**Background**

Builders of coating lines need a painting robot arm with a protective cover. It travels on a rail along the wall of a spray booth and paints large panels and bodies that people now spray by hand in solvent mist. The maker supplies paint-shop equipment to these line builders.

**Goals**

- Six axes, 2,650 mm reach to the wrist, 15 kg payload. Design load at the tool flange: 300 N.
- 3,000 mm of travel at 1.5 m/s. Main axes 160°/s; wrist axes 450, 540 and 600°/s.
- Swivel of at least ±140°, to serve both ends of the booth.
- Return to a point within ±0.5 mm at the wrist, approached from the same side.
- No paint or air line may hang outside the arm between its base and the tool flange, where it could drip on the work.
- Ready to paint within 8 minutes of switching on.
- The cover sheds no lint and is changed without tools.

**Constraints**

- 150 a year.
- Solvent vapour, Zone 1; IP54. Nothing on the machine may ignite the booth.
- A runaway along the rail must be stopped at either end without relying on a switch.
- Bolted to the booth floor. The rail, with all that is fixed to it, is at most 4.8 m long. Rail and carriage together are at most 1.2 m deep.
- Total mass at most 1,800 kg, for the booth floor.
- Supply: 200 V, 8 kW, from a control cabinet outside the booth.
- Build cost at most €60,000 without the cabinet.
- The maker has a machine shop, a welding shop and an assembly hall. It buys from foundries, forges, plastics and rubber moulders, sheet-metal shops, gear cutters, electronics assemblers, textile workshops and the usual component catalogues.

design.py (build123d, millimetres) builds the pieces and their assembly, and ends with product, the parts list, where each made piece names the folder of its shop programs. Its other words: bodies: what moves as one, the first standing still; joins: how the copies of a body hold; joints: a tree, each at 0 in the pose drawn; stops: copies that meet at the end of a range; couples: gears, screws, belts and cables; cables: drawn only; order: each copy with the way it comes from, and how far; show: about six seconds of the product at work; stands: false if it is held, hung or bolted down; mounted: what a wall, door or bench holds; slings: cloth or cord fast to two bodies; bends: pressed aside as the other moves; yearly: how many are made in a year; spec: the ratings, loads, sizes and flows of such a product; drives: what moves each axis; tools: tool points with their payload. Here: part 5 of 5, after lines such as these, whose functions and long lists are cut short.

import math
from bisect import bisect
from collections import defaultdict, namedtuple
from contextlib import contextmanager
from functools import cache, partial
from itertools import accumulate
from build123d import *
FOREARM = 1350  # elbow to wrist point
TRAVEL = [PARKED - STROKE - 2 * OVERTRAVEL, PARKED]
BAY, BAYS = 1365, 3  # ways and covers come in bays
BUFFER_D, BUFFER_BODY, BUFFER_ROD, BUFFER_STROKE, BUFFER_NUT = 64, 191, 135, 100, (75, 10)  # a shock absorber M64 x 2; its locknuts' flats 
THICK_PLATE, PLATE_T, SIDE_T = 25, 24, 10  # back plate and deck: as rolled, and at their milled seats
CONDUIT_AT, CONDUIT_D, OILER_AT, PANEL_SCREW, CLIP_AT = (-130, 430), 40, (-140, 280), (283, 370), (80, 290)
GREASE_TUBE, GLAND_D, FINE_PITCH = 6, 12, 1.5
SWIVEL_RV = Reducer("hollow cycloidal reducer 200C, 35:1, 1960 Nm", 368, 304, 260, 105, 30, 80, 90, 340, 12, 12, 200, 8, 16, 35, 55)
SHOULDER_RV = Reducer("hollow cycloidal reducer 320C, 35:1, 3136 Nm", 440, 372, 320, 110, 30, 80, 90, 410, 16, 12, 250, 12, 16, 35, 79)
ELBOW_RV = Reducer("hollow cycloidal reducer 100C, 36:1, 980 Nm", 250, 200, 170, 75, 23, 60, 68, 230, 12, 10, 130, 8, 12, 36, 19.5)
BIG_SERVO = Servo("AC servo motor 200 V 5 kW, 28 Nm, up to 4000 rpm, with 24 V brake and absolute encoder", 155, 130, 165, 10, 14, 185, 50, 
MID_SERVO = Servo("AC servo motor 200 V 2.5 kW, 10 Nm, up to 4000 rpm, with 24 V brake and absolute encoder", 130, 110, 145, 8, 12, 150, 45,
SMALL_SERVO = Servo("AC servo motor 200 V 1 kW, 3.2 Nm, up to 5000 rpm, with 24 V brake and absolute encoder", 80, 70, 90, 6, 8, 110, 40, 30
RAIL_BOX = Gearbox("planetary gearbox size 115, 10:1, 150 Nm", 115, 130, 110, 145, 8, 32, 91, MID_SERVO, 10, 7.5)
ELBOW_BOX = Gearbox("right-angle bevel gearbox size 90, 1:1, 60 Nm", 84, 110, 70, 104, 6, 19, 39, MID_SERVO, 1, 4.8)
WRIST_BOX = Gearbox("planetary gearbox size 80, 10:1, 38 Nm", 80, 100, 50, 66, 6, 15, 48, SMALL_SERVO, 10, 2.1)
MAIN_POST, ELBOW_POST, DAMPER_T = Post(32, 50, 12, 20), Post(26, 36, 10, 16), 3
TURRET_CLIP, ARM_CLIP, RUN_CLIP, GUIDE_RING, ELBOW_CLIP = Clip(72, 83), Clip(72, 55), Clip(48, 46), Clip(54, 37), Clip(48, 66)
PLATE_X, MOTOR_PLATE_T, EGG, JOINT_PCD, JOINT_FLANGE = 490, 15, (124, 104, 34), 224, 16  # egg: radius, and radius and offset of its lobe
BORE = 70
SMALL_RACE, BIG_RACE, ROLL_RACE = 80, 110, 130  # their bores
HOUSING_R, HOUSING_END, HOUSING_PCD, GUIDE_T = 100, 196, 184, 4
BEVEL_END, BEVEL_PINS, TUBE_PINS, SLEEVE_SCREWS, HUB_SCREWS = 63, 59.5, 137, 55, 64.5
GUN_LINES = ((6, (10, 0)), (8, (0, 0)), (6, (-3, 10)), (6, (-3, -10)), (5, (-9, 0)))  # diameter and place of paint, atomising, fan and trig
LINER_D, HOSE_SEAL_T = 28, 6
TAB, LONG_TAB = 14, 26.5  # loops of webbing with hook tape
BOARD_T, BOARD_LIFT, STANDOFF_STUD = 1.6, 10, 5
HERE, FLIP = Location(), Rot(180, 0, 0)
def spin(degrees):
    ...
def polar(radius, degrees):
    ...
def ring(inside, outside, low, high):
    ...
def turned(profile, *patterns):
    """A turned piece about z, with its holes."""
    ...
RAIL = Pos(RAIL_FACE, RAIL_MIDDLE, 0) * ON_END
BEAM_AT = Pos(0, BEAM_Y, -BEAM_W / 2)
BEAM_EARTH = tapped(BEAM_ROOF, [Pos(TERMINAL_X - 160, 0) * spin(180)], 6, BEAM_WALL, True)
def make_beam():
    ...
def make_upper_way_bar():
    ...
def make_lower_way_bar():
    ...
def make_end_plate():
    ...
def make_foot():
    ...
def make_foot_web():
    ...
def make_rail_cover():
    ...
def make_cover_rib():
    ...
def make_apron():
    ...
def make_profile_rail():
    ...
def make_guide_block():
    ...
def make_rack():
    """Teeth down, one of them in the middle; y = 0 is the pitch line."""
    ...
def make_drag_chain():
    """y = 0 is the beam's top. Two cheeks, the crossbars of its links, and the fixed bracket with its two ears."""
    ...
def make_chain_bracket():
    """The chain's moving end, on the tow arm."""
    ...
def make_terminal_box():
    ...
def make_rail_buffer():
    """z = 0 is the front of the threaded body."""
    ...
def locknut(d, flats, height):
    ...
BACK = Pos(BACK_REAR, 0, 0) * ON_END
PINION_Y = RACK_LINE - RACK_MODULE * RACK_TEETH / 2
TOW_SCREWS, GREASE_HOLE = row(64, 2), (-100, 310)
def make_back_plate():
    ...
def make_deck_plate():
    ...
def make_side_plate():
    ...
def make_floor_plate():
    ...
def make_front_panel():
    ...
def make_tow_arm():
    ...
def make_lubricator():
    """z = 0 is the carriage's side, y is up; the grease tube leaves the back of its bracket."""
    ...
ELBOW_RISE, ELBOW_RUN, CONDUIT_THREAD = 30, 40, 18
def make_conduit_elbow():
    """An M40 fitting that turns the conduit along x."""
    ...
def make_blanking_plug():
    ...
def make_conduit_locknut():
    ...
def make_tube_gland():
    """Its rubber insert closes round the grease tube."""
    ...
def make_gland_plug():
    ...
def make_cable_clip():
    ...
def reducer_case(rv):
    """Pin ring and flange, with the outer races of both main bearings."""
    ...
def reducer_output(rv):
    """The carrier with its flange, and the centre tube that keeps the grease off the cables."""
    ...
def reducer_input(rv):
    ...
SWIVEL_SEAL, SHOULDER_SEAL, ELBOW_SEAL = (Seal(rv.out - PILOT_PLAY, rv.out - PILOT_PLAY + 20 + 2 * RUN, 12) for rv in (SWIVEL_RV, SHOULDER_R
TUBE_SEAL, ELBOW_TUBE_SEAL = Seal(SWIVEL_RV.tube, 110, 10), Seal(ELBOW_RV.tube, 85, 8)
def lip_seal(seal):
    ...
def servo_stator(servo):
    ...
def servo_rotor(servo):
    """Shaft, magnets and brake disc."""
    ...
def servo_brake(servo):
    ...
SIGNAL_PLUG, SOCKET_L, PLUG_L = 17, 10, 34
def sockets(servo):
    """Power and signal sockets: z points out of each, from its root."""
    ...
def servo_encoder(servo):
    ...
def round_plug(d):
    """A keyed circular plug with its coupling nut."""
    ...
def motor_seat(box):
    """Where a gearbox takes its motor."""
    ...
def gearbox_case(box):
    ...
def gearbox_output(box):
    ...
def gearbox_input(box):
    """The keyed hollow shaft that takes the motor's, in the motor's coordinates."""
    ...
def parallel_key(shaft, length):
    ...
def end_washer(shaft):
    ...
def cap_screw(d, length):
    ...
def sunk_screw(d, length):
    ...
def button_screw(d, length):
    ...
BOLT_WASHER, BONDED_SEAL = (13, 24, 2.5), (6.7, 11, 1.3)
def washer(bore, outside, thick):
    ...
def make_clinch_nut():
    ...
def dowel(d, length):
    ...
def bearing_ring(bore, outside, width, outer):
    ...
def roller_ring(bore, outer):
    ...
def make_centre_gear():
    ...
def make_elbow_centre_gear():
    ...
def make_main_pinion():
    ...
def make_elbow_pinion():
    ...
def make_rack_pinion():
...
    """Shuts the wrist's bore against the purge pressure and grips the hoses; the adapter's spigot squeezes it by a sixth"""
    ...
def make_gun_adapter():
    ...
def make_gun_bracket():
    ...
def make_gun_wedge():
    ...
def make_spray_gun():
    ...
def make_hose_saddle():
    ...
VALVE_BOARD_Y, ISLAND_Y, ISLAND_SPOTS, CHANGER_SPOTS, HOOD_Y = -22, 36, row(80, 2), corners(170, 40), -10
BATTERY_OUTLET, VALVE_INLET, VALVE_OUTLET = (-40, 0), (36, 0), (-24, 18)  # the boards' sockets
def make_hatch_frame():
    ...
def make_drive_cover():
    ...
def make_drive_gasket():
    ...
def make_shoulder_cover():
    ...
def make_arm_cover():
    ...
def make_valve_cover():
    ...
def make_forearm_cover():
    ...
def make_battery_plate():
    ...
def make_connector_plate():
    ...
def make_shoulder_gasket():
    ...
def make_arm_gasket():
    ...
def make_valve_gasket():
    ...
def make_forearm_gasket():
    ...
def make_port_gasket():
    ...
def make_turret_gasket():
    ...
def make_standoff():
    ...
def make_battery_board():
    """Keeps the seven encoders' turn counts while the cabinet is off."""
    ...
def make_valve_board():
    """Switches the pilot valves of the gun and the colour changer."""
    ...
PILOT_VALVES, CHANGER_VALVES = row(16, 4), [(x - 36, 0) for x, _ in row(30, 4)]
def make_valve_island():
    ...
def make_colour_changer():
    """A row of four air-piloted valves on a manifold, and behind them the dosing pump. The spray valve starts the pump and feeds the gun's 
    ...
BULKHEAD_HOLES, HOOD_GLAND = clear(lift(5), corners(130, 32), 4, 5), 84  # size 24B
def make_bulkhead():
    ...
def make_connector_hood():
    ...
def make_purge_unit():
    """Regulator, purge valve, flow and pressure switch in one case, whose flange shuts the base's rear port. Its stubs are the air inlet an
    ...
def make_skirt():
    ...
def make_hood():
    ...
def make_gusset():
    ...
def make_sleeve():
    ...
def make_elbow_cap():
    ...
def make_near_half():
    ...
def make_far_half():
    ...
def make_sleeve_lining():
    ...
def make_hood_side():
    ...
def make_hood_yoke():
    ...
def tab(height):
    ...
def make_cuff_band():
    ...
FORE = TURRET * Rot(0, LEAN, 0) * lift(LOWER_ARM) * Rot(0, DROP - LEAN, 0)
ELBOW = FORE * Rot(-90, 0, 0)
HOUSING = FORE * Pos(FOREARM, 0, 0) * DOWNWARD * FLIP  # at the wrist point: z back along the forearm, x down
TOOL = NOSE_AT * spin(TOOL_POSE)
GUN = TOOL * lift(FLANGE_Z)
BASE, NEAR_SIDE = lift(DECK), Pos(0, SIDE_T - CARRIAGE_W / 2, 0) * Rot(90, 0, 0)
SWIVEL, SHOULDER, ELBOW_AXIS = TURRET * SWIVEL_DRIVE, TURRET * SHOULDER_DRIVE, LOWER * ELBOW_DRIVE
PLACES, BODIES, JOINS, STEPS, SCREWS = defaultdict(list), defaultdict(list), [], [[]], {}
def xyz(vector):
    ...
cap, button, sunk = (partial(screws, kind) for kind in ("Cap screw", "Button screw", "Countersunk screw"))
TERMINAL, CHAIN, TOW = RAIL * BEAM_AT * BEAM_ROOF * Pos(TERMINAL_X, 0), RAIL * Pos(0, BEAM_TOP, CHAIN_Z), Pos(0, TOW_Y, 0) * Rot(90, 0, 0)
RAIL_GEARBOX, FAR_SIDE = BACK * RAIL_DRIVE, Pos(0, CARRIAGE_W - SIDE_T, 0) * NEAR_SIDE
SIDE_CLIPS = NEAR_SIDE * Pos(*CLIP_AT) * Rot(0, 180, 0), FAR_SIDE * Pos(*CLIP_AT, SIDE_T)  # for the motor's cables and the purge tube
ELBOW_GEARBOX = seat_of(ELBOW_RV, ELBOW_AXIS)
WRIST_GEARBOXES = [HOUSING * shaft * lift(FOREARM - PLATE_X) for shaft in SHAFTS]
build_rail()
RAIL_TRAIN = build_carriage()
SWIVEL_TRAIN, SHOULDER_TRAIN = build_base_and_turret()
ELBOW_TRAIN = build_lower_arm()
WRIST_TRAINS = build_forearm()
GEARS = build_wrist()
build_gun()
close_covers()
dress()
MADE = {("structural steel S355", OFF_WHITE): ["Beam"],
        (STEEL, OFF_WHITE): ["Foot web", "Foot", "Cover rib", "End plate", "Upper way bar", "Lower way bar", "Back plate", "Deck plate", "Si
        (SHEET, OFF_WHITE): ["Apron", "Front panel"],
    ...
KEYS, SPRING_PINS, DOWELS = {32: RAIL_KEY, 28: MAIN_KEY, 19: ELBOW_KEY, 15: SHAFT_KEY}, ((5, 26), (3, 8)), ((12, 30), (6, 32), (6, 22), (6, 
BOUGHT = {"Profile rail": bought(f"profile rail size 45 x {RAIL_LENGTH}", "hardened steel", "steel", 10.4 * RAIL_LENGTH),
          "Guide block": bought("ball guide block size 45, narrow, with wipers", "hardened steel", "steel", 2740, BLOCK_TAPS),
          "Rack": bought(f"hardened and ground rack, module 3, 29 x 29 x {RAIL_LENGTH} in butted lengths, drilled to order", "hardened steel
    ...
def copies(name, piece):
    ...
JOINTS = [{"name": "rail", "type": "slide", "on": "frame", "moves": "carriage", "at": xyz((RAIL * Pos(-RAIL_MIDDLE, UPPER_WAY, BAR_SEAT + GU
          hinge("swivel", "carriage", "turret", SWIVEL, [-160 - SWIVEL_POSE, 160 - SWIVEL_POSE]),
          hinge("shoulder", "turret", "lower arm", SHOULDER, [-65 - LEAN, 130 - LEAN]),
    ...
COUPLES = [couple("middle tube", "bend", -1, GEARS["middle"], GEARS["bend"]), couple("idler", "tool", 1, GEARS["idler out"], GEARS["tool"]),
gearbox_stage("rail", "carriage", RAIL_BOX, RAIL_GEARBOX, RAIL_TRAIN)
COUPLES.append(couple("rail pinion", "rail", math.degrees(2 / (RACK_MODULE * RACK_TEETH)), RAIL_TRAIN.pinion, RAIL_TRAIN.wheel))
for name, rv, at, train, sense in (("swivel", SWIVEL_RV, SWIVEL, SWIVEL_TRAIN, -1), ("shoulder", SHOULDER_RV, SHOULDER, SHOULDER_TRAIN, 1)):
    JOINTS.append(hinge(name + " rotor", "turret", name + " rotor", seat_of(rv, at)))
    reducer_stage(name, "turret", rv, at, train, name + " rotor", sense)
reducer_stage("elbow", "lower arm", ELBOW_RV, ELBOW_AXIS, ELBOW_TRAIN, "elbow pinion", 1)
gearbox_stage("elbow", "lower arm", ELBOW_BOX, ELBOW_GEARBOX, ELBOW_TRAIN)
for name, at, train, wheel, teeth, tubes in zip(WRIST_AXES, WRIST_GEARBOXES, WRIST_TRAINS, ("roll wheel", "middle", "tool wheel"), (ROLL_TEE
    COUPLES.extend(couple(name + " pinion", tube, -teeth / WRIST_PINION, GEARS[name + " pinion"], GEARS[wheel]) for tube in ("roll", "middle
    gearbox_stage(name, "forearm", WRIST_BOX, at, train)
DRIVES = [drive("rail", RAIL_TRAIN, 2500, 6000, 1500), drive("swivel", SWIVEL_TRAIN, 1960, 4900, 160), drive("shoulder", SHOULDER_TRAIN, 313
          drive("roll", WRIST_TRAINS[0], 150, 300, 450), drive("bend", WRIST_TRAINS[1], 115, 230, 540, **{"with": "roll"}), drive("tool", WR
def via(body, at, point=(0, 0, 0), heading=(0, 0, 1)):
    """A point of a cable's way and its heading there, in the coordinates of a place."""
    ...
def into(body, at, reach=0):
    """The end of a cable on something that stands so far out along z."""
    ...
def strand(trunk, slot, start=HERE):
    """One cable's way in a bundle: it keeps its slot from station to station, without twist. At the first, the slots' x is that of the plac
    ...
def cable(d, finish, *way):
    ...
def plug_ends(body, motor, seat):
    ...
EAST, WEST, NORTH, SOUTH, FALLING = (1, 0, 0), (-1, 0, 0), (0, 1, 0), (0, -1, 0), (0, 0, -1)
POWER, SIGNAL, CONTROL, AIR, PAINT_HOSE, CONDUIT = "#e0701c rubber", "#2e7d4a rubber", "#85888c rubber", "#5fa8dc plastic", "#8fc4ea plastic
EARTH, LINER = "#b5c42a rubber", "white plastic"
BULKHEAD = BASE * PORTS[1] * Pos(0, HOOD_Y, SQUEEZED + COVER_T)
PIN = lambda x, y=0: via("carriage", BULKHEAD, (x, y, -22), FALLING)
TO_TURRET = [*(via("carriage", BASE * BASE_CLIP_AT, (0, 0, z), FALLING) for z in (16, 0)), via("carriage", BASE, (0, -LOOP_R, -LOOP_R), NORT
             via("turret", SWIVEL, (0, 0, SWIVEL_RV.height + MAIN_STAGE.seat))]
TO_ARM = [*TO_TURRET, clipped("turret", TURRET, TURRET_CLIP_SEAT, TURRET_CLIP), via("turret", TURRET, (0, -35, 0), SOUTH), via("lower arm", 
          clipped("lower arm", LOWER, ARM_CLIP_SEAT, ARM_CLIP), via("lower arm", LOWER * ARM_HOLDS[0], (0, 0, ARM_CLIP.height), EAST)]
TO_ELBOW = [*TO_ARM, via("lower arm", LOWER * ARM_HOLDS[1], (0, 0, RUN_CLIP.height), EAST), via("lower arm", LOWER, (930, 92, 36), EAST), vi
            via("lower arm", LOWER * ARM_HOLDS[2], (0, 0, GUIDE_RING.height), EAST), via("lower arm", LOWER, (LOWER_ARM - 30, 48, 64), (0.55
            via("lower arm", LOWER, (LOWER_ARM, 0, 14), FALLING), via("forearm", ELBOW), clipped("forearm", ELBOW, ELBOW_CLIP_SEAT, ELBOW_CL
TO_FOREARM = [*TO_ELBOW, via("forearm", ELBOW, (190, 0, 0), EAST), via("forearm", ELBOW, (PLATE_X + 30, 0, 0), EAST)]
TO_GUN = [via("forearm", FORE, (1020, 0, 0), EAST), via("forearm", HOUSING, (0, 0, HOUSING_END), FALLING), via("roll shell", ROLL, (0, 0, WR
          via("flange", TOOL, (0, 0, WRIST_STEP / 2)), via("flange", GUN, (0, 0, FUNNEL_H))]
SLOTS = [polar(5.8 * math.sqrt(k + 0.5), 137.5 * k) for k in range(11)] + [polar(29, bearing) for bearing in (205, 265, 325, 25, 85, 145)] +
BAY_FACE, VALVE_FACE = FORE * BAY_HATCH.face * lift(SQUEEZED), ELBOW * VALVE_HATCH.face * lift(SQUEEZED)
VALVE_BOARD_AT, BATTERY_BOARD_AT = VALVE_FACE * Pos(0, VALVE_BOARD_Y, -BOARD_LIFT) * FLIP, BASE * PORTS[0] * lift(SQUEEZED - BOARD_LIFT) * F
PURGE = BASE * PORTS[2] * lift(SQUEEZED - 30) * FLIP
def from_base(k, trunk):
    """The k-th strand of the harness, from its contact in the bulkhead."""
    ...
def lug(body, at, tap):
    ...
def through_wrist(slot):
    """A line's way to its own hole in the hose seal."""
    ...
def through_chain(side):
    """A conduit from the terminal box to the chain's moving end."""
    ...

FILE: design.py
def harness():
    rigid = partial(via, "carriage", HERE)
    cables = [cable(42, CONDUIT, *through_chain(-24), rigid((-500, -400, 815), (0.8, -0.1, -0.6)), rigid((-362, -388, 610), (0.25, 0.05, -1)), rigid((-150, -425, 394), (0.95, 0.25, -0.05)),
                    via("carriage", BULKHEAD, (0, -44, HOOD_GLAND), NORTH)),
              cable(30, CONDUIT, *through_chain(24), rigid((-480, -350, 835), (0.8, 0.05, -0.6)), rigid((-315, -322, 622), (0.42, 0.22, -0.88)), rigid((-268, -310, 505), (0.3, 0, -0.95)),
                    via("carriage", NEAR_SIDE * Pos(*CONDUIT_AT, SIDE_T), (-ELBOW_RUN, 0, ELBOW_RISE), EAST)),
              cable(GREASE_TUBE, "clear", via("carriage", NEAR_SIDE, (*OILER_AT, SIDE_T), FALLING), via("carriage", NEAR_SIDE, (*OILER_AT, -22), FALLING), via("carriage", BACK, (*GREASE_HOLE, 50), FALLING), via("carriage", BACK, (*GREASE_HOLE, -8), FALLING),
                    via("carriage", BACK, (-42, PINION_Y - 12, -56), EAST))]
    for d, finish, end, dz in zip((12, 7), (POWER, SIGNAL), plug_ends("carriage", MID_SERVO, RAIL_GEARBOX * motor_seat(RAIL_BOX)), (6, -7)):
        cables.append(cable(d, finish, via("carriage", NEAR_SIDE, (CONDUIT_AT[0], CONDUIT_AT[1] + dz, -8), FALLING), rigid((-60, -200, 390 + dz), (0.9, -0.1, -0.4)), via("carriage", NEAR_SIDE, (CLIP_AT[0], CLIP_AT[1] + 40 + dz, -24), EAST),
                            rigid((210, -125, 335 + dz), NORTH), end))
    for k, (d, finish, y) in enumerate(((8, PAINT_HOSE, 14), (8, PAINT_HOSE, 0), (10, AIR, -14))):  # paint, solvent and air to the colour changer
        cables.append(cable(d, finish, *from_base(k, TO_FOREARM), via("forearm", BAY_FACE, (-98, y, -25), EAST)))
    cables.append(cable(6, AIR, via("carriage", PURGE, (40, 0, 0)), *strand(TO_FOREARM, SLOTS[3]), via("forearm", FORE, (FOREARM - HOUSING_END - GUIDE_T - 2, 0, -50), EAST)))  # purge air flows back from the far end
    cables.append(cable(6, AIR, via("carriage", PURGE), via("carriage", BASE, (-20, 120, -10), FALLING), via("carriage", SIDE_CLIPS[1], (0, 40, 24), EAST),
                        rigid((190, 240, 225), (0.3, -0.3, -0.9))))  # and from the far corner of the carriage's box, past the rail motor and up through the deck
    cables.append(cable(6, CONTROL, *from_base(4, TO_ELBOW[:-1]), into("forearm", VALVE_BOARD_AT * Pos(*VALVE_INLET), BOARD_T + 1)))
    motors = [(TO_ELBOW, "forearm", SMALL_SERVO, at * motor_seat(WRIST_BOX), 8) for at in WRIST_GEARBOXES]
    motors += [(TO_ARM, "lower arm", MID_SERVO, ELBOW_GEARBOX * motor_seat(ELBOW_BOX), 12),
               *((trunk, "turret", BIG_SERVO, seat_of(rv, at), 14) for trunk, rv, at in ((TO_TURRET, SWIVEL_RV, SWIVEL), (TO_ARM[:len(TO_TURRET) + 1], SHOULDER_RV, SHOULDER)))]
    for n, (trunk, body, motor, seat, power) in enumerate(motors):
        for k, (d, finish, socket) in enumerate(zip((power, 6), (POWER, SIGNAL), sockets(motor))):
            lead = [via(body, seat * socket, (-50, 0, PLUG_L + 50), EAST)] * (motor is BIG_SERVO)  # it comes along the motor, and turns into the plug
            end = into(body, seat * socket, PLUG_L)
            if n == 1:  # slantwise, past the elbow's flange
                lead = [via(body, ELBOW, (150, 18 * k - 35, -20), (0.7, 0, -0.7))]
                end = (*end[:2], lead[0][2])
            cables.append(cable(d, finish, *from_base(5 + 2 * n + k, trunk), *lead, end))
    cables += [cable(8, AIR, PIN(-46), via("carriage", PURGE, (-40, 0, 0), FALLING)), cable(6, CONTROL, PIN(-34, -10), via("carriage", PURGE, (-40, 5, 0), FALLING)),
               cable(6, CONTROL, PIN(46), into("carriage", BATTERY_BOARD_AT * Pos(*BATTERY_OUTLET), BOARD_T + 1)),
               cable(4, CONTROL, via("forearm", VALVE_BOARD_AT * Pos(*VALVE_OUTLET), (0, 0, BOARD_T + 1)), via("forearm", VALVE_FACE, (-33, -2, -50), NORTH), via("forearm", VALVE_FACE, (-42, ISLAND_Y, -18))),
               cable(6, AIR, via("forearm", VALVE_FACE, (42, ISLAND_Y, -18), FALLING), via("forearm", ELBOW, (84, ISLAND_Y, 44), EAST), *strand(TO_FOREARM[-2:], (19, 0), FORE * DOWNWARD * spin(180)),
                     via("forearm", BAY_FACE, (-88, -23, -34)))]  # the island takes its air from the changer's manifold
    for k, (pilot, valve) in enumerate(zip(PILOT_VALVES, CHANGER_VALVES)):
        cables.append(cable(4, AIR, via("forearm", VALVE_FACE, (pilot[0], ISLAND_Y, -46), FALLING), via("forearm", ELBOW, (62, ISLAND_Y, 12 + 5 * k), EAST),
                            *strand(TO_FOREARM[-2:], polar(19, 15 * k - 22.5), FORE * DOWNWARD), via("forearm", BAY_FACE, (*valve, -72))))
    for k, ((d, slot), finish, port) in enumerate(zip(GUN_LINES, (PAINT_HOSE, AIR, AIR, AIR), GUN_PORTS)):
        clips = [via("flange", GUN * FUNNEL_SIDE * FLIP * Pos(spot), (x, *SADDLE_BORES[k - 2]), EAST) for spot, x in zip(SADDLE_SPOTS, (-12, 12)) if k > 1]
        cables.append(cable(d, finish, via("forearm", BAY_FACE, (98, 10 * k - 15, -26), EAST), *through_wrist(slot), *clips, into("flange", GUN * GUN_AT * port, FITTING_L)))
    d, slot = GUN_LINES[-1]
    return [*cables, cable(LINER_D, LINER, via("forearm", HOUSING, (0, 0, HOUSING_END + 20), FALLING), *TO_GUN[2:-1], via("flange", TOOL, (0, 0, BEVEL_END))),  # corrugated PTFE keeps the hoses off the gears
            cable(d, EARTH, *from_base(-1, TO_FOREARM), *through_wrist(slot), via("flange", GUN * FUNNEL_SIDE * FLIP * Pos(SADDLE_SPOTS[1]), (12, 0, 27), EAST), lug("flange", GUN * FUNNEL_SIDE, GUN_EARTH)),
            cable(d, EARTH, PIN(20, 12), lug("carriage", BASE, BASE_EARTH)), cable(d, EARTH, via("frame", TERMINAL, (-95, 0, 50), WEST), lug("frame", RAIL * BEAM_AT, BEAM_EARTH))]


if __name__ == "__main__":
    assembly = Compound(children=[
        *copies("Beam", make_beam()),  # Beam
        *copies("Foot web", make_foot_web()),  # Foot web
        *copies("Foot", make_foot()),  # Foot
        *copies("Upper way bar", make_upper_way_bar()),  # Upper way bar
        *copies("Lower way bar", make_lower_way_bar()),  # Lower way bar
        *copies("Cover rib", make_cover_rib()),  # Cover rib
        *copies("End plate", make_end_plate()),  # End plate
        *copies("Profile rail", make_profile_rail()),  # Profile rail
        *copies("Rack", make_rack()),  # Rack
        *copies("Apron", make_apron()),  # Apron
        *copies("Guide block", make_guide_block()),  # Guide block
        *copies("Rail buffer", make_rail_buffer()),  # Rail buffer
        *copies("Buffer locknut", locknut(BUFFER_D, *BUFFER_NUT)),  # Buffer locknut
        *copies("Terminal box", make_terminal_box()),  # Terminal box
        *copies("Earth lug", make_earth_lug()),  # Earth lug
        *copies("Back plate", make_back_plate()),  # Back plate
        *copies("Deck plate", make_deck_plate()),  # Deck plate
        *copies("Side plate", make_side_plate()),  # Side plate
        *copies("Floor plate", make_floor_plate()),  # Floor plate
        *copies("Hatch frame", make_hatch_frame()),  # Hatch frame
        *copies("Rail gearbox", gearbox_case(RAIL_BOX)),  # Rail gearbox
        *copies("Rail gearbox output", gearbox_output(RAIL_BOX)),  # Rail gearbox output
        *copies("Rail gearbox input", gearbox_input(RAIL_BOX)),  # Rail gearbox input
        *copies("Mid motor stator", servo_stator(MID_SERVO)),  # Mid motor stator
        *copies("Mid motor brake", servo_brake(MID_SERVO)),  # Mid motor brake
        *copies("Mid motor encoder", servo_encoder(MID_SERVO)),  # Mid motor encoder
        *copies("Mid motor rotor", servo_rotor(MID_SERVO)),  # Mid motor rotor
        *copies("Rack pinion", make_rack_pinion()),  # Rack pinion
        *copies("End washer 32", end_washer(32)),  # End washer 32
        *copies("Round plug 23", round_plug(23)),  # Round plug 23
        *copies("Round plug 17", round_plug(17)),  # Round plug 17
        *copies("Conduit elbow", make_conduit_elbow()),  # Conduit elbow
        *copies("Conduit locknut", make_conduit_locknut()),  # Conduit locknut
        *copies("Blanking plug", make_blanking_plug()),  # Blanking plug
        *copies("Cable clip", make_cable_clip()),  # Cable clip
        *copies("Lubricator", make_lubricator()),  # Lubricator
        *copies("Tube gland", make_tube_gland()),  # Tube gland
        *copies("Gland plug", make_gland_plug()),  # Gland plug
        *copies("Drive gasket", make_drive_gasket()),  # Drive gasket
        *copies("Drive cover", make_drive_cover()),  # Drive cover
        *copies("Front panel", make_front_panel()),  # Front panel
        *copies("Clinch nut", make_clinch_nut()),  # Clinch nut
        *copies("Drag chain", make_drag_chain()),  # Drag chain
        *copies("Chain bracket", make_chain_bracket()),  # Chain bracket
        *copies("Tow arm", make_tow_arm()),  # Tow arm
        *copies("Rail cover", make_rail_cover()),  # Rail cover
        *copies("Base clip", make_base_clip()),  # Base clip
        *copies("Base", make_base()),  # Base
        *copies("Stop sleeve", make_stop_sleeve()),  # Stop sleeve
        *copies("Stop damper", damper(MAIN_POST)),  # Stop damper
        *copies("Turret", make_turret()),  # Turret
        *copies("Grease nipple", make_grease_nipple()),  # Grease nipple
        *copies("Tube seal", lip_seal(TUBE_SEAL)),  # Tube seal
        *copies("Swivel reducer case", reducer_case(SWIVEL_RV)),  # Swivel reducer case
        *copies("Swivel reducer output", reducer_output(SWIVEL_RV)),  # Swivel reducer output
        *copies("Swivel reducer input", reducer_input(SWIVEL_RV)),  # Swivel reducer input
        *copies("Swivel seal", lip_seal(SWIVEL_SEAL)),  # Swivel seal
        *copies("Centre gear", make_centre_gear()),  # Centre gear
        *copies("Main motor stator", servo_stator(BIG_SERVO)),  # Main motor stator
        *copies("Main motor brake", servo_brake(BIG_SERVO)),  # Main motor brake
        *copies("Main motor encoder", servo_encoder(BIG_SERVO)),  # Main motor encoder
        *copies("Main motor rotor", servo_rotor(BIG_SERVO)),  # Main motor rotor
        *copies("Main pinion", make_main_pinion()),  # Main pinion
        *copies("End washer 28", end_washer(28)),  # End washer 28
        *copies("Shoulder reducer case", reducer_case(SHOULDER_RV)),  # Shoulder reducer case
        *copies("Shoulder reducer output", reducer_output(SHOULDER_RV)),  # Shoulder reducer output

        *copies("Shoulder reducer input", reducer_input(SHOULDER_RV)),  # Shoulder reducer input
        *copies("Shoulder seal", lip_seal(SHOULDER_SEAL)),  # Shoulder seal
        *copies("Turret clip", harness_clip(TURRET_CLIP)),  # Turret clip
        *copies("Port gasket", make_port_gasket()),  # Port gasket
        *copies("Battery plate", make_battery_plate()),  # Battery plate
        *copies("Standoff", make_standoff()),  # Standoff
        *copies("Battery board", make_battery_board()),  # Battery board
        *copies("Connector plate", make_connector_plate()),  # Connector plate
        *copies("Bulkhead", make_bulkhead()),  # Bulkhead
        *copies("Connector hood", make_connector_hood()),  # Connector hood
        *copies("Purge unit", make_purge_unit()),  # Purge unit
        *copies("Lower arm", make_lower_arm()),  # Lower arm
        *copies("Elbow tube seal", lip_seal(ELBOW_TUBE_SEAL)),  # Elbow tube seal
        *copies("Elbow reducer case", reducer_case(ELBOW_RV)),  # Elbow reducer case
        *copies("Elbow reducer output", reducer_output(ELBOW_RV)),  # Elbow reducer output
        *copies("Elbow reducer input", reducer_input(ELBOW_RV)),  # Elbow reducer input
        *copies("Elbow seal", lip_seal(ELBOW_SEAL)),  # Elbow seal
        *copies("Elbow centre gear", make_elbow_centre_gear()),  # Elbow centre gear
        *copies("Elbow stop sleeve", make_elbow_stop_sleeve()),  # Elbow stop sleeve
        *copies("Elbow gearbox", gearbox_case(ELBOW_BOX)),  # Elbow gearbox
        *copies("Elbow gearbox output", gearbox_output(ELBOW_BOX)),  # Elbow gearbox output
        *copies("Elbow gearbox input", gearbox_input(ELBOW_BOX)),  # Elbow gearbox input
        *copies("Elbow pinion", make_elbow_pinion()),  # Elbow pinion
        *copies("End washer 19", end_washer(19)),  # End washer 19
        *copies("Arm clip", harness_clip(ARM_CLIP)),  # Arm clip
        *copies("Run clip", harness_clip(RUN_CLIP)),  # Run clip
        *copies("Guide ring", harness_clip(GUIDE_RING)),  # Guide ring
        *copies("Elbow housing", make_elbow_housing()),  # Elbow housing
        *copies("Elbow stop damper", damper(ELBOW_POST)),  # Elbow stop damper
        *copies("Washer M12", washer(*BOLT_WASHER)),  # Washer M12
        *copies("Elbow clip", harness_clip(ELBOW_CLIP)),  # Elbow clip
        *copies("Motor plate", make_motor_plate()),  # Motor plate
        *copies("Plate bushing", bushing(50, PLATE_WAY, MOTOR_PLATE_T)),  # Plate bushing
        *copies("Wrist gearbox", gearbox_case(WRIST_BOX)),  # Wrist gearbox
        *copies("Wrist gearbox output", gearbox_output(WRIST_BOX)),  # Wrist gearbox output
        *copies("Wrist gearbox input", gearbox_input(WRIST_BOX)),  # Wrist gearbox input
        *copies("Wrist motor stator", servo_stator(SMALL_SERVO)),  # Wrist motor stator
        *copies("Wrist motor brake", servo_brake(SMALL_SERVO)),  # Wrist motor brake
        *copies("Wrist motor encoder", servo_encoder(SMALL_SERVO)),  # Wrist motor encoder
        *copies("Wrist motor rotor", servo_rotor(SMALL_SERVO)),  # Wrist motor rotor
        *copies("Forearm", make_forearm()),  # Forearm
        *copies("Drive shaft", make_drive_shaft()),  # Drive shaft
        *copies("Coupling", make_coupling()),  # Coupling
        *copies("Wrist housing", make_wrist_housing()),  # Wrist housing
        *copies("Roll shell", make_roll_shell()),  # Roll shell
        *copies("Middle tube", make_middle_tube()),  # Middle tube
        *copies("Roller bearing 80 inner", roller_ring(SMALL_RACE, outer=False)),  # Roller bearing 80 inner
        *copies("Roller bearing 80 outer", roller_ring(SMALL_RACE, outer=True)),  # Roller bearing 80 outer
        *copies("Bore ring 96", turned(ring(2 * SMALL_OUT - 4, 2 * (SMALL_OUT + GROOVE_DEEP), 0, RING_W))),  # Bore ring 96
        *copies("Inner tube", make_inner_tube()),  # Inner tube
        *copies("Tool wheel", make_tool_wheel()),  # Tool wheel
        *copies("Roller bearing 110 inner", roller_ring(BIG_RACE, outer=False)),  # Roller bearing 110 inner
        *copies("Roller bearing 110 outer", roller_ring(BIG_RACE, outer=True)),  # Roller bearing 110 outer
        *copies("Shaft ring 110", turned(ring(2 * (BIG_IN - GROOVE_DEEP), 2 * BIG_IN + 4, 0, RING_W))),  # Shaft ring 110
        *copies("Roll retainer", make_roll_retainer()),  # Roll retainer
        *copies("Roll seal", lip_seal(ROLL_RETAINER.seal)),  # Roll seal
        *copies("Roll wheel", make_roll_wheel()),  # Roll wheel
        *copies("Roller bearing 130 inner", roller_ring(ROLL_RACE, outer=False)),  # Roller bearing 130 inner
        *copies("Roller bearing 130 outer", roller_ring(ROLL_RACE, outer=True)),  # Roller bearing 130 outer
        *copies("Roll pinion", make_roll_pinion()),  # Roll pinion
        *copies("Needle bearing", make_needle_bearing()),  # Needle bearing
        *copies("Long spacer", make_long_spacer()),  # Long spacer
        *copies("Bearing 6002 inner", bearing_ring(*REAR_BEARING, outer=False)),  # Bearing 6002 inner
        *copies("Bearing 6002 outer", bearing_ring(*REAR_BEARING, outer=True)),  # Bearing 6002 outer
        *copies("Circlip 15", make_circlip()),  # Circlip 15
        *copies("Bend pinion", make_bend_pinion()),  # Bend pinion
        *copies("Short spacer", make_short_spacer()),  # Short spacer
        *copies("Tool pinion", make_tool_pinion()),  # Tool pinion
        *copies("Hose guide", make_hose_guide()),  # Hose guide
        *copies("Liner bushing", bushing(LINER_D, BORE, GUIDE_T)),  # Liner bushing
        *copies("Bend bevel", make_bend_bevel()),  # Bend bevel
        *copies("Wrist bevel", make_wrist_bevel()),  # Wrist bevel
        *copies("Idler bevel", make_idler_bevel()),  # Idler bevel
        *copies("Bend retainer", make_bend_retainer()),  # Bend retainer
        *copies("Bend seal", lip_seal(BEND_RETAINER.seal)),  # Bend seal
        *copies("Bend shell", make_bend_shell()),  # Bend shell
        *copies("Tool retainer", make_tool_retainer()),  # Tool retainer
        *copies("Tool seal", lip_seal(TOOL_RETAINER.seal)),  # Tool seal
        *copies("Tool flange", make_tool_flange()),  # Tool flange
        *copies("Hose seal", make_hose_seal()),  # Hose seal
        *copies("Gun adapter", make_gun_adapter()),  # Gun adapter
        *copies("Gun bracket", make_gun_bracket()),  # Gun bracket
        *copies("Gun wedge", make_gun_wedge()),  # Gun wedge
        *copies("Spray gun", make_spray_gun()),  # Spray gun
        *copies("Hose saddle", make_hose_saddle()),  # Hose saddle
        *copies("Forearm gasket", make_forearm_gasket()),  # Forearm gasket
        *copies("Forearm cover", make_forearm_cover()),  # Forearm cover
        *copies("Colour changer", make_colour_changer()),  # Colour changer
        *copies("Bonded seal", washer(*BONDED_SEAL)),  # Bonded seal
        *copies("Valve gasket", make_valve_gasket()),  # Valve gasket
        *copies("Valve cover", make_valve_cover()),  # Valve cover
        *copies("Valve board", make_valve_board()),  # Valve board
        *copies("Valve island", make_valve_island()),  # Valve island
        *copies("Arm gasket", make_arm_gasket()),  # Arm gasket
        *copies("Arm cover", make_arm_cover()),  # Arm cover
        *copies("Shoulder gasket", make_shoulder_gasket()),  # Shoulder gasket
        *copies("Shoulder cover", make_shoulder_cover()),  # Shoulder cover
        *copies("Turret gasket", make_turret_gasket()),  # Turret gasket
        *copies("Turret cover", make_turret_cover()),  # Turret cover
        *copies("Long tab", tab(LONG_TAB)),  # Long tab
        *copies("Tab", tab(TAB)),  # Tab
        *copies("Skirt", make_skirt()),  # Skirt
        *copies("Hood", make_hood()),  # Hood
        *copies("Hood side", make_hood_side()),  # Hood side
        *copies("Hood yoke", make_hood_yoke()),  # Hood yoke
        *copies("Sleeve", make_sleeve()),  # Sleeve
        *copies("Sleeve lining", make_sleeve_lining()),  # Sleeve lining
        *copies("Gusset", make_gusset()),  # Gusset
        *copies("Near half", make_near_half()),  # Near half
        *copies("Far half", make_far_half()),  # Far half
        *copies("Elbow cap", make_elbow_cap()),  # Elbow cap
        *copies("Cuff band", make_cuff_band()),  # Cuff band
        *copies("Button screw M6x10", button_screw(6, 10)),  # Button screw M6x10
        *copies("Button screw M6x12", button_screw(6, 12)),  # Button screw M6x12
        *copies("Button screw M6x16", button_screw(6, 16)),  # Button screw M6x16
        *copies("Button screw M6x20", button_screw(6, 20)),  # Button screw M6x20
        *copies("Cap screw M3x8", cap_screw(3, 8)),  # Cap screw M3x8
        *copies("Cap screw M4x10", cap_screw(4, 10)),  # Cap screw M4x10
        *copies("Cap screw M6x10", cap_screw(6, 10)),  # Cap screw M6x10
        *copies("Cap screw M6x12", cap_screw(6, 12)),  # Cap screw M6x12
        *copies("Cap screw M6x16", cap_screw(6, 16)),  # Cap screw M6x16
        *copies("Cap screw M6x20", cap_screw(6, 20)),  # Cap screw M6x20
        *copies("Cap screw M6x25", cap_screw(6, 25)),  # Cap screw M6x25
        *copies("Cap screw M6x50", cap_screw(6, 50)),  # Cap screw M6x50
        *copies("Cap screw M6x80", cap_screw(6, 80)),  # Cap screw M6x80
        *copies("Cap screw M8x20", cap_screw(8, 20)),  # Cap screw M8x20
        *copies("Cap screw M8x25", cap_screw(8, 25)),  # Cap screw M8x25
        *copies("Cap screw M8x35", cap_screw(8, 35)),  # Cap screw M8x35
        *copies("Cap screw M8x45", cap_screw(8, 45)),  # Cap screw M8x45
        *copies("Cap screw M10x30", cap_screw(10, 30)),  # Cap screw M10x30
        *copies("Cap screw M10x35", cap_screw(10, 35)),  # Cap screw M10x35
        *copies("Cap screw M10x40", cap_screw(10, 40)),  # Cap screw M10x40
        *copies("Cap screw M10x60", cap_screw(10, 60)),  # Cap screw M10x60
        *copies("Cap screw M12x35", cap_screw(12, 35)),  # Cap screw M12x35
        *copies("Cap screw M12x40", cap_screw(12, 40)),  # Cap screw M12x40
        *copies("Cap screw M12x50", cap_screw(12, 50)),  # Cap screw M12x50
        *copies("Cap screw M12x80", cap_screw(12, 80)),  # Cap screw M12x80
        *copies("Cap screw M16x50", cap_screw(16, 50)),  # Cap screw M16x50
        *copies("Cap screw M20x50", cap_screw(20, 50)),  # Cap screw M20x50
        *copies("Countersunk screw M3x10", sunk_screw(3, 10)),  # Countersunk screw M3x10
        *copies("Countersunk screw M3x16", sunk_screw(3, 16)),  # Countersunk screw M3x16
        *copies("Countersunk screw M4x12", sunk_screw(4, 12)),  # Countersunk screw M4x12
        *copies("Countersunk screw M4x16", sunk_screw(4, 16)),  # Countersunk screw M4x16
        *copies("Dowel 6x14", dowel(6, 14)),  # Dowel 6x14
        *copies("Dowel 6x22", dowel(6, 22)),  # Dowel 6x22
        *copies("Dowel 6x32", dowel(6, 32)),  # Dowel 6x32
        *copies("Dowel 12x30", dowel(12, 30)),  # Dowel 12x30
        *copies("Grooved pin 3x16", dowel(3, 16)),  # Grooved pin 3x16
        *copies("Key 5x18", parallel_key(15, KEYS[15])),  # Key 5x18
        *copies("Key 6x16", parallel_key(19, KEYS[19])),  # Key 6x16
        *copies("Key 8x20", parallel_key(28, KEYS[28])),  # Key 8x20
        *copies("Key 10x22", parallel_key(32, KEYS[32])),  # Key 10x22
        *copies("Set screw M6x8", set_screw(6, 8)),  # Set screw M6x8
        *copies("Set screw M16x20", set_screw(16, 20)),  # Set screw M16x20
        *copies("Spring pin 3x8", dowel(3, 8)),  # Spring pin 3x8
        *copies("Spring pin 5x26", dowel(5, 26)),  # Spring pin 5x26
    ])

product = {
    "name": "Rail-mounted painting robot with protective suit",
    "yearly": 150,
    "pieces": {**{name: {"folder": name.lower().replace(" ", "_"), "material": material, "finish": finish} for (material, finish), names in MADE.items() for name in names}, **BOUGHT},
    "bodies": dict(BODIES),
    "joins": JOINS,
    "joints": JOINTS,
    # The controller keeps each axis in its range. The rail's buffers stop the loaded robot from full speed with the drive still pushing; the rail runs on for their stroke.
    # The stop sleeves bear a stalled drive or a run at jogging speed, not one at full speed; they meet 4 to 8 degrees beyond the ranges, and so are not listed.
    "stops": [{"joint": "rail", "at": at, "between": ["Back plate-1", copy]} for at, copy in zip(TRAVEL, ("Rail buffer-2", "Rail buffer-1"))],
    "couples": COUPLES,
    "drives": DRIVES,
    "slings": [["Gusset-1", "turret", "lower arm"]],
    "bends": [["Sleeve-1", "Turret-1"], ["Sleeve lining-1", "Turret-1"]],  # the turret pushes the cloth aside when the arm leans right forward
    "tools": [{"on": "Tool flange-1", "at": xyz(GUN.position), "payload_kg": 15}],
    # Supply, from the cabinet outside the booth by terminal box, drag chain, conduits and the base's connector:
    #   300 V DC link, seven servo amplifiers: swivel and shoulder 25 A (75 peak) on 4 x 4 mm2; rail and elbow 14 A (42) on 4 x 2.5; wrist 3 x 6 A (18) on 4 x 1 (orange cables)
    #   24 V 6 A for the seven spring-applied brakes, 0.3 to 1.1 A each, from the amplifiers' brake outputs, on a pair in each orange cable
    #   5 V 1 A and serial data for the seven absolute encoders (green cables); 3.6 V from the battery board keeps their turn counts
    #   24 V 0.5 A for the valve board and its four pilot valves, which is switched on after the purge; 24 V 0.3 A for the purge unit, whose switches report through barriers (grey cables)
    #   Earth to the beam, the base and the gun's bracket (green-yellow wires), and to each motor in its orange cable
    #   Carriage box, base, turret and arms are one purged room; no motor, brake or encoder gets power until it has been flushed five times over.
    #   Stop buttons, booth doors and the purge unit's pressure switch open the cabinet's two drive contactors, let the brakes fall in and shut the paint valves.
    "cables": harness(),
    "order": STEPS[0],
    "show": [{"move": {"swivel": 48, "shoulder": 10, "elbow": 30, "bend": 50, "tool": -40}, "seconds": 1.2},
             {"move": {"rail": -1550, "swivel": 30, "roll": 35}, "seconds": 1.4},
             {"move": {"shoulder": 22, "elbow": 55, "bend": 20, "tool": 30}, "seconds": 0.8},
             {"move": {"rail": -200, "swivel": 66, "roll": -35}, "seconds": 1.4},
             {"move": {"rail": 0, "swivel": 0, "shoulder": 0, "elbow": 0, "roll": 0, "bend": 0, "tool": 0}, "seconds": 1.2}],
    "stands": False,
    "mounted": [f"Foot-{k + 1}" for k in range(BAYS)],
    "spec": {"grams": 1460000,  # an estimate: 540 kg for an arm of this reach, 220 for its carriage, 700 for the rail
             "volts": 200, "watts": 8000, "ip": 54, "loads": [{"on": "Tool flange-1", "newtons": 300, "way": [0, 0, -1], "at": xyz(GUN.position)}]},  # the payload at 2 g
}
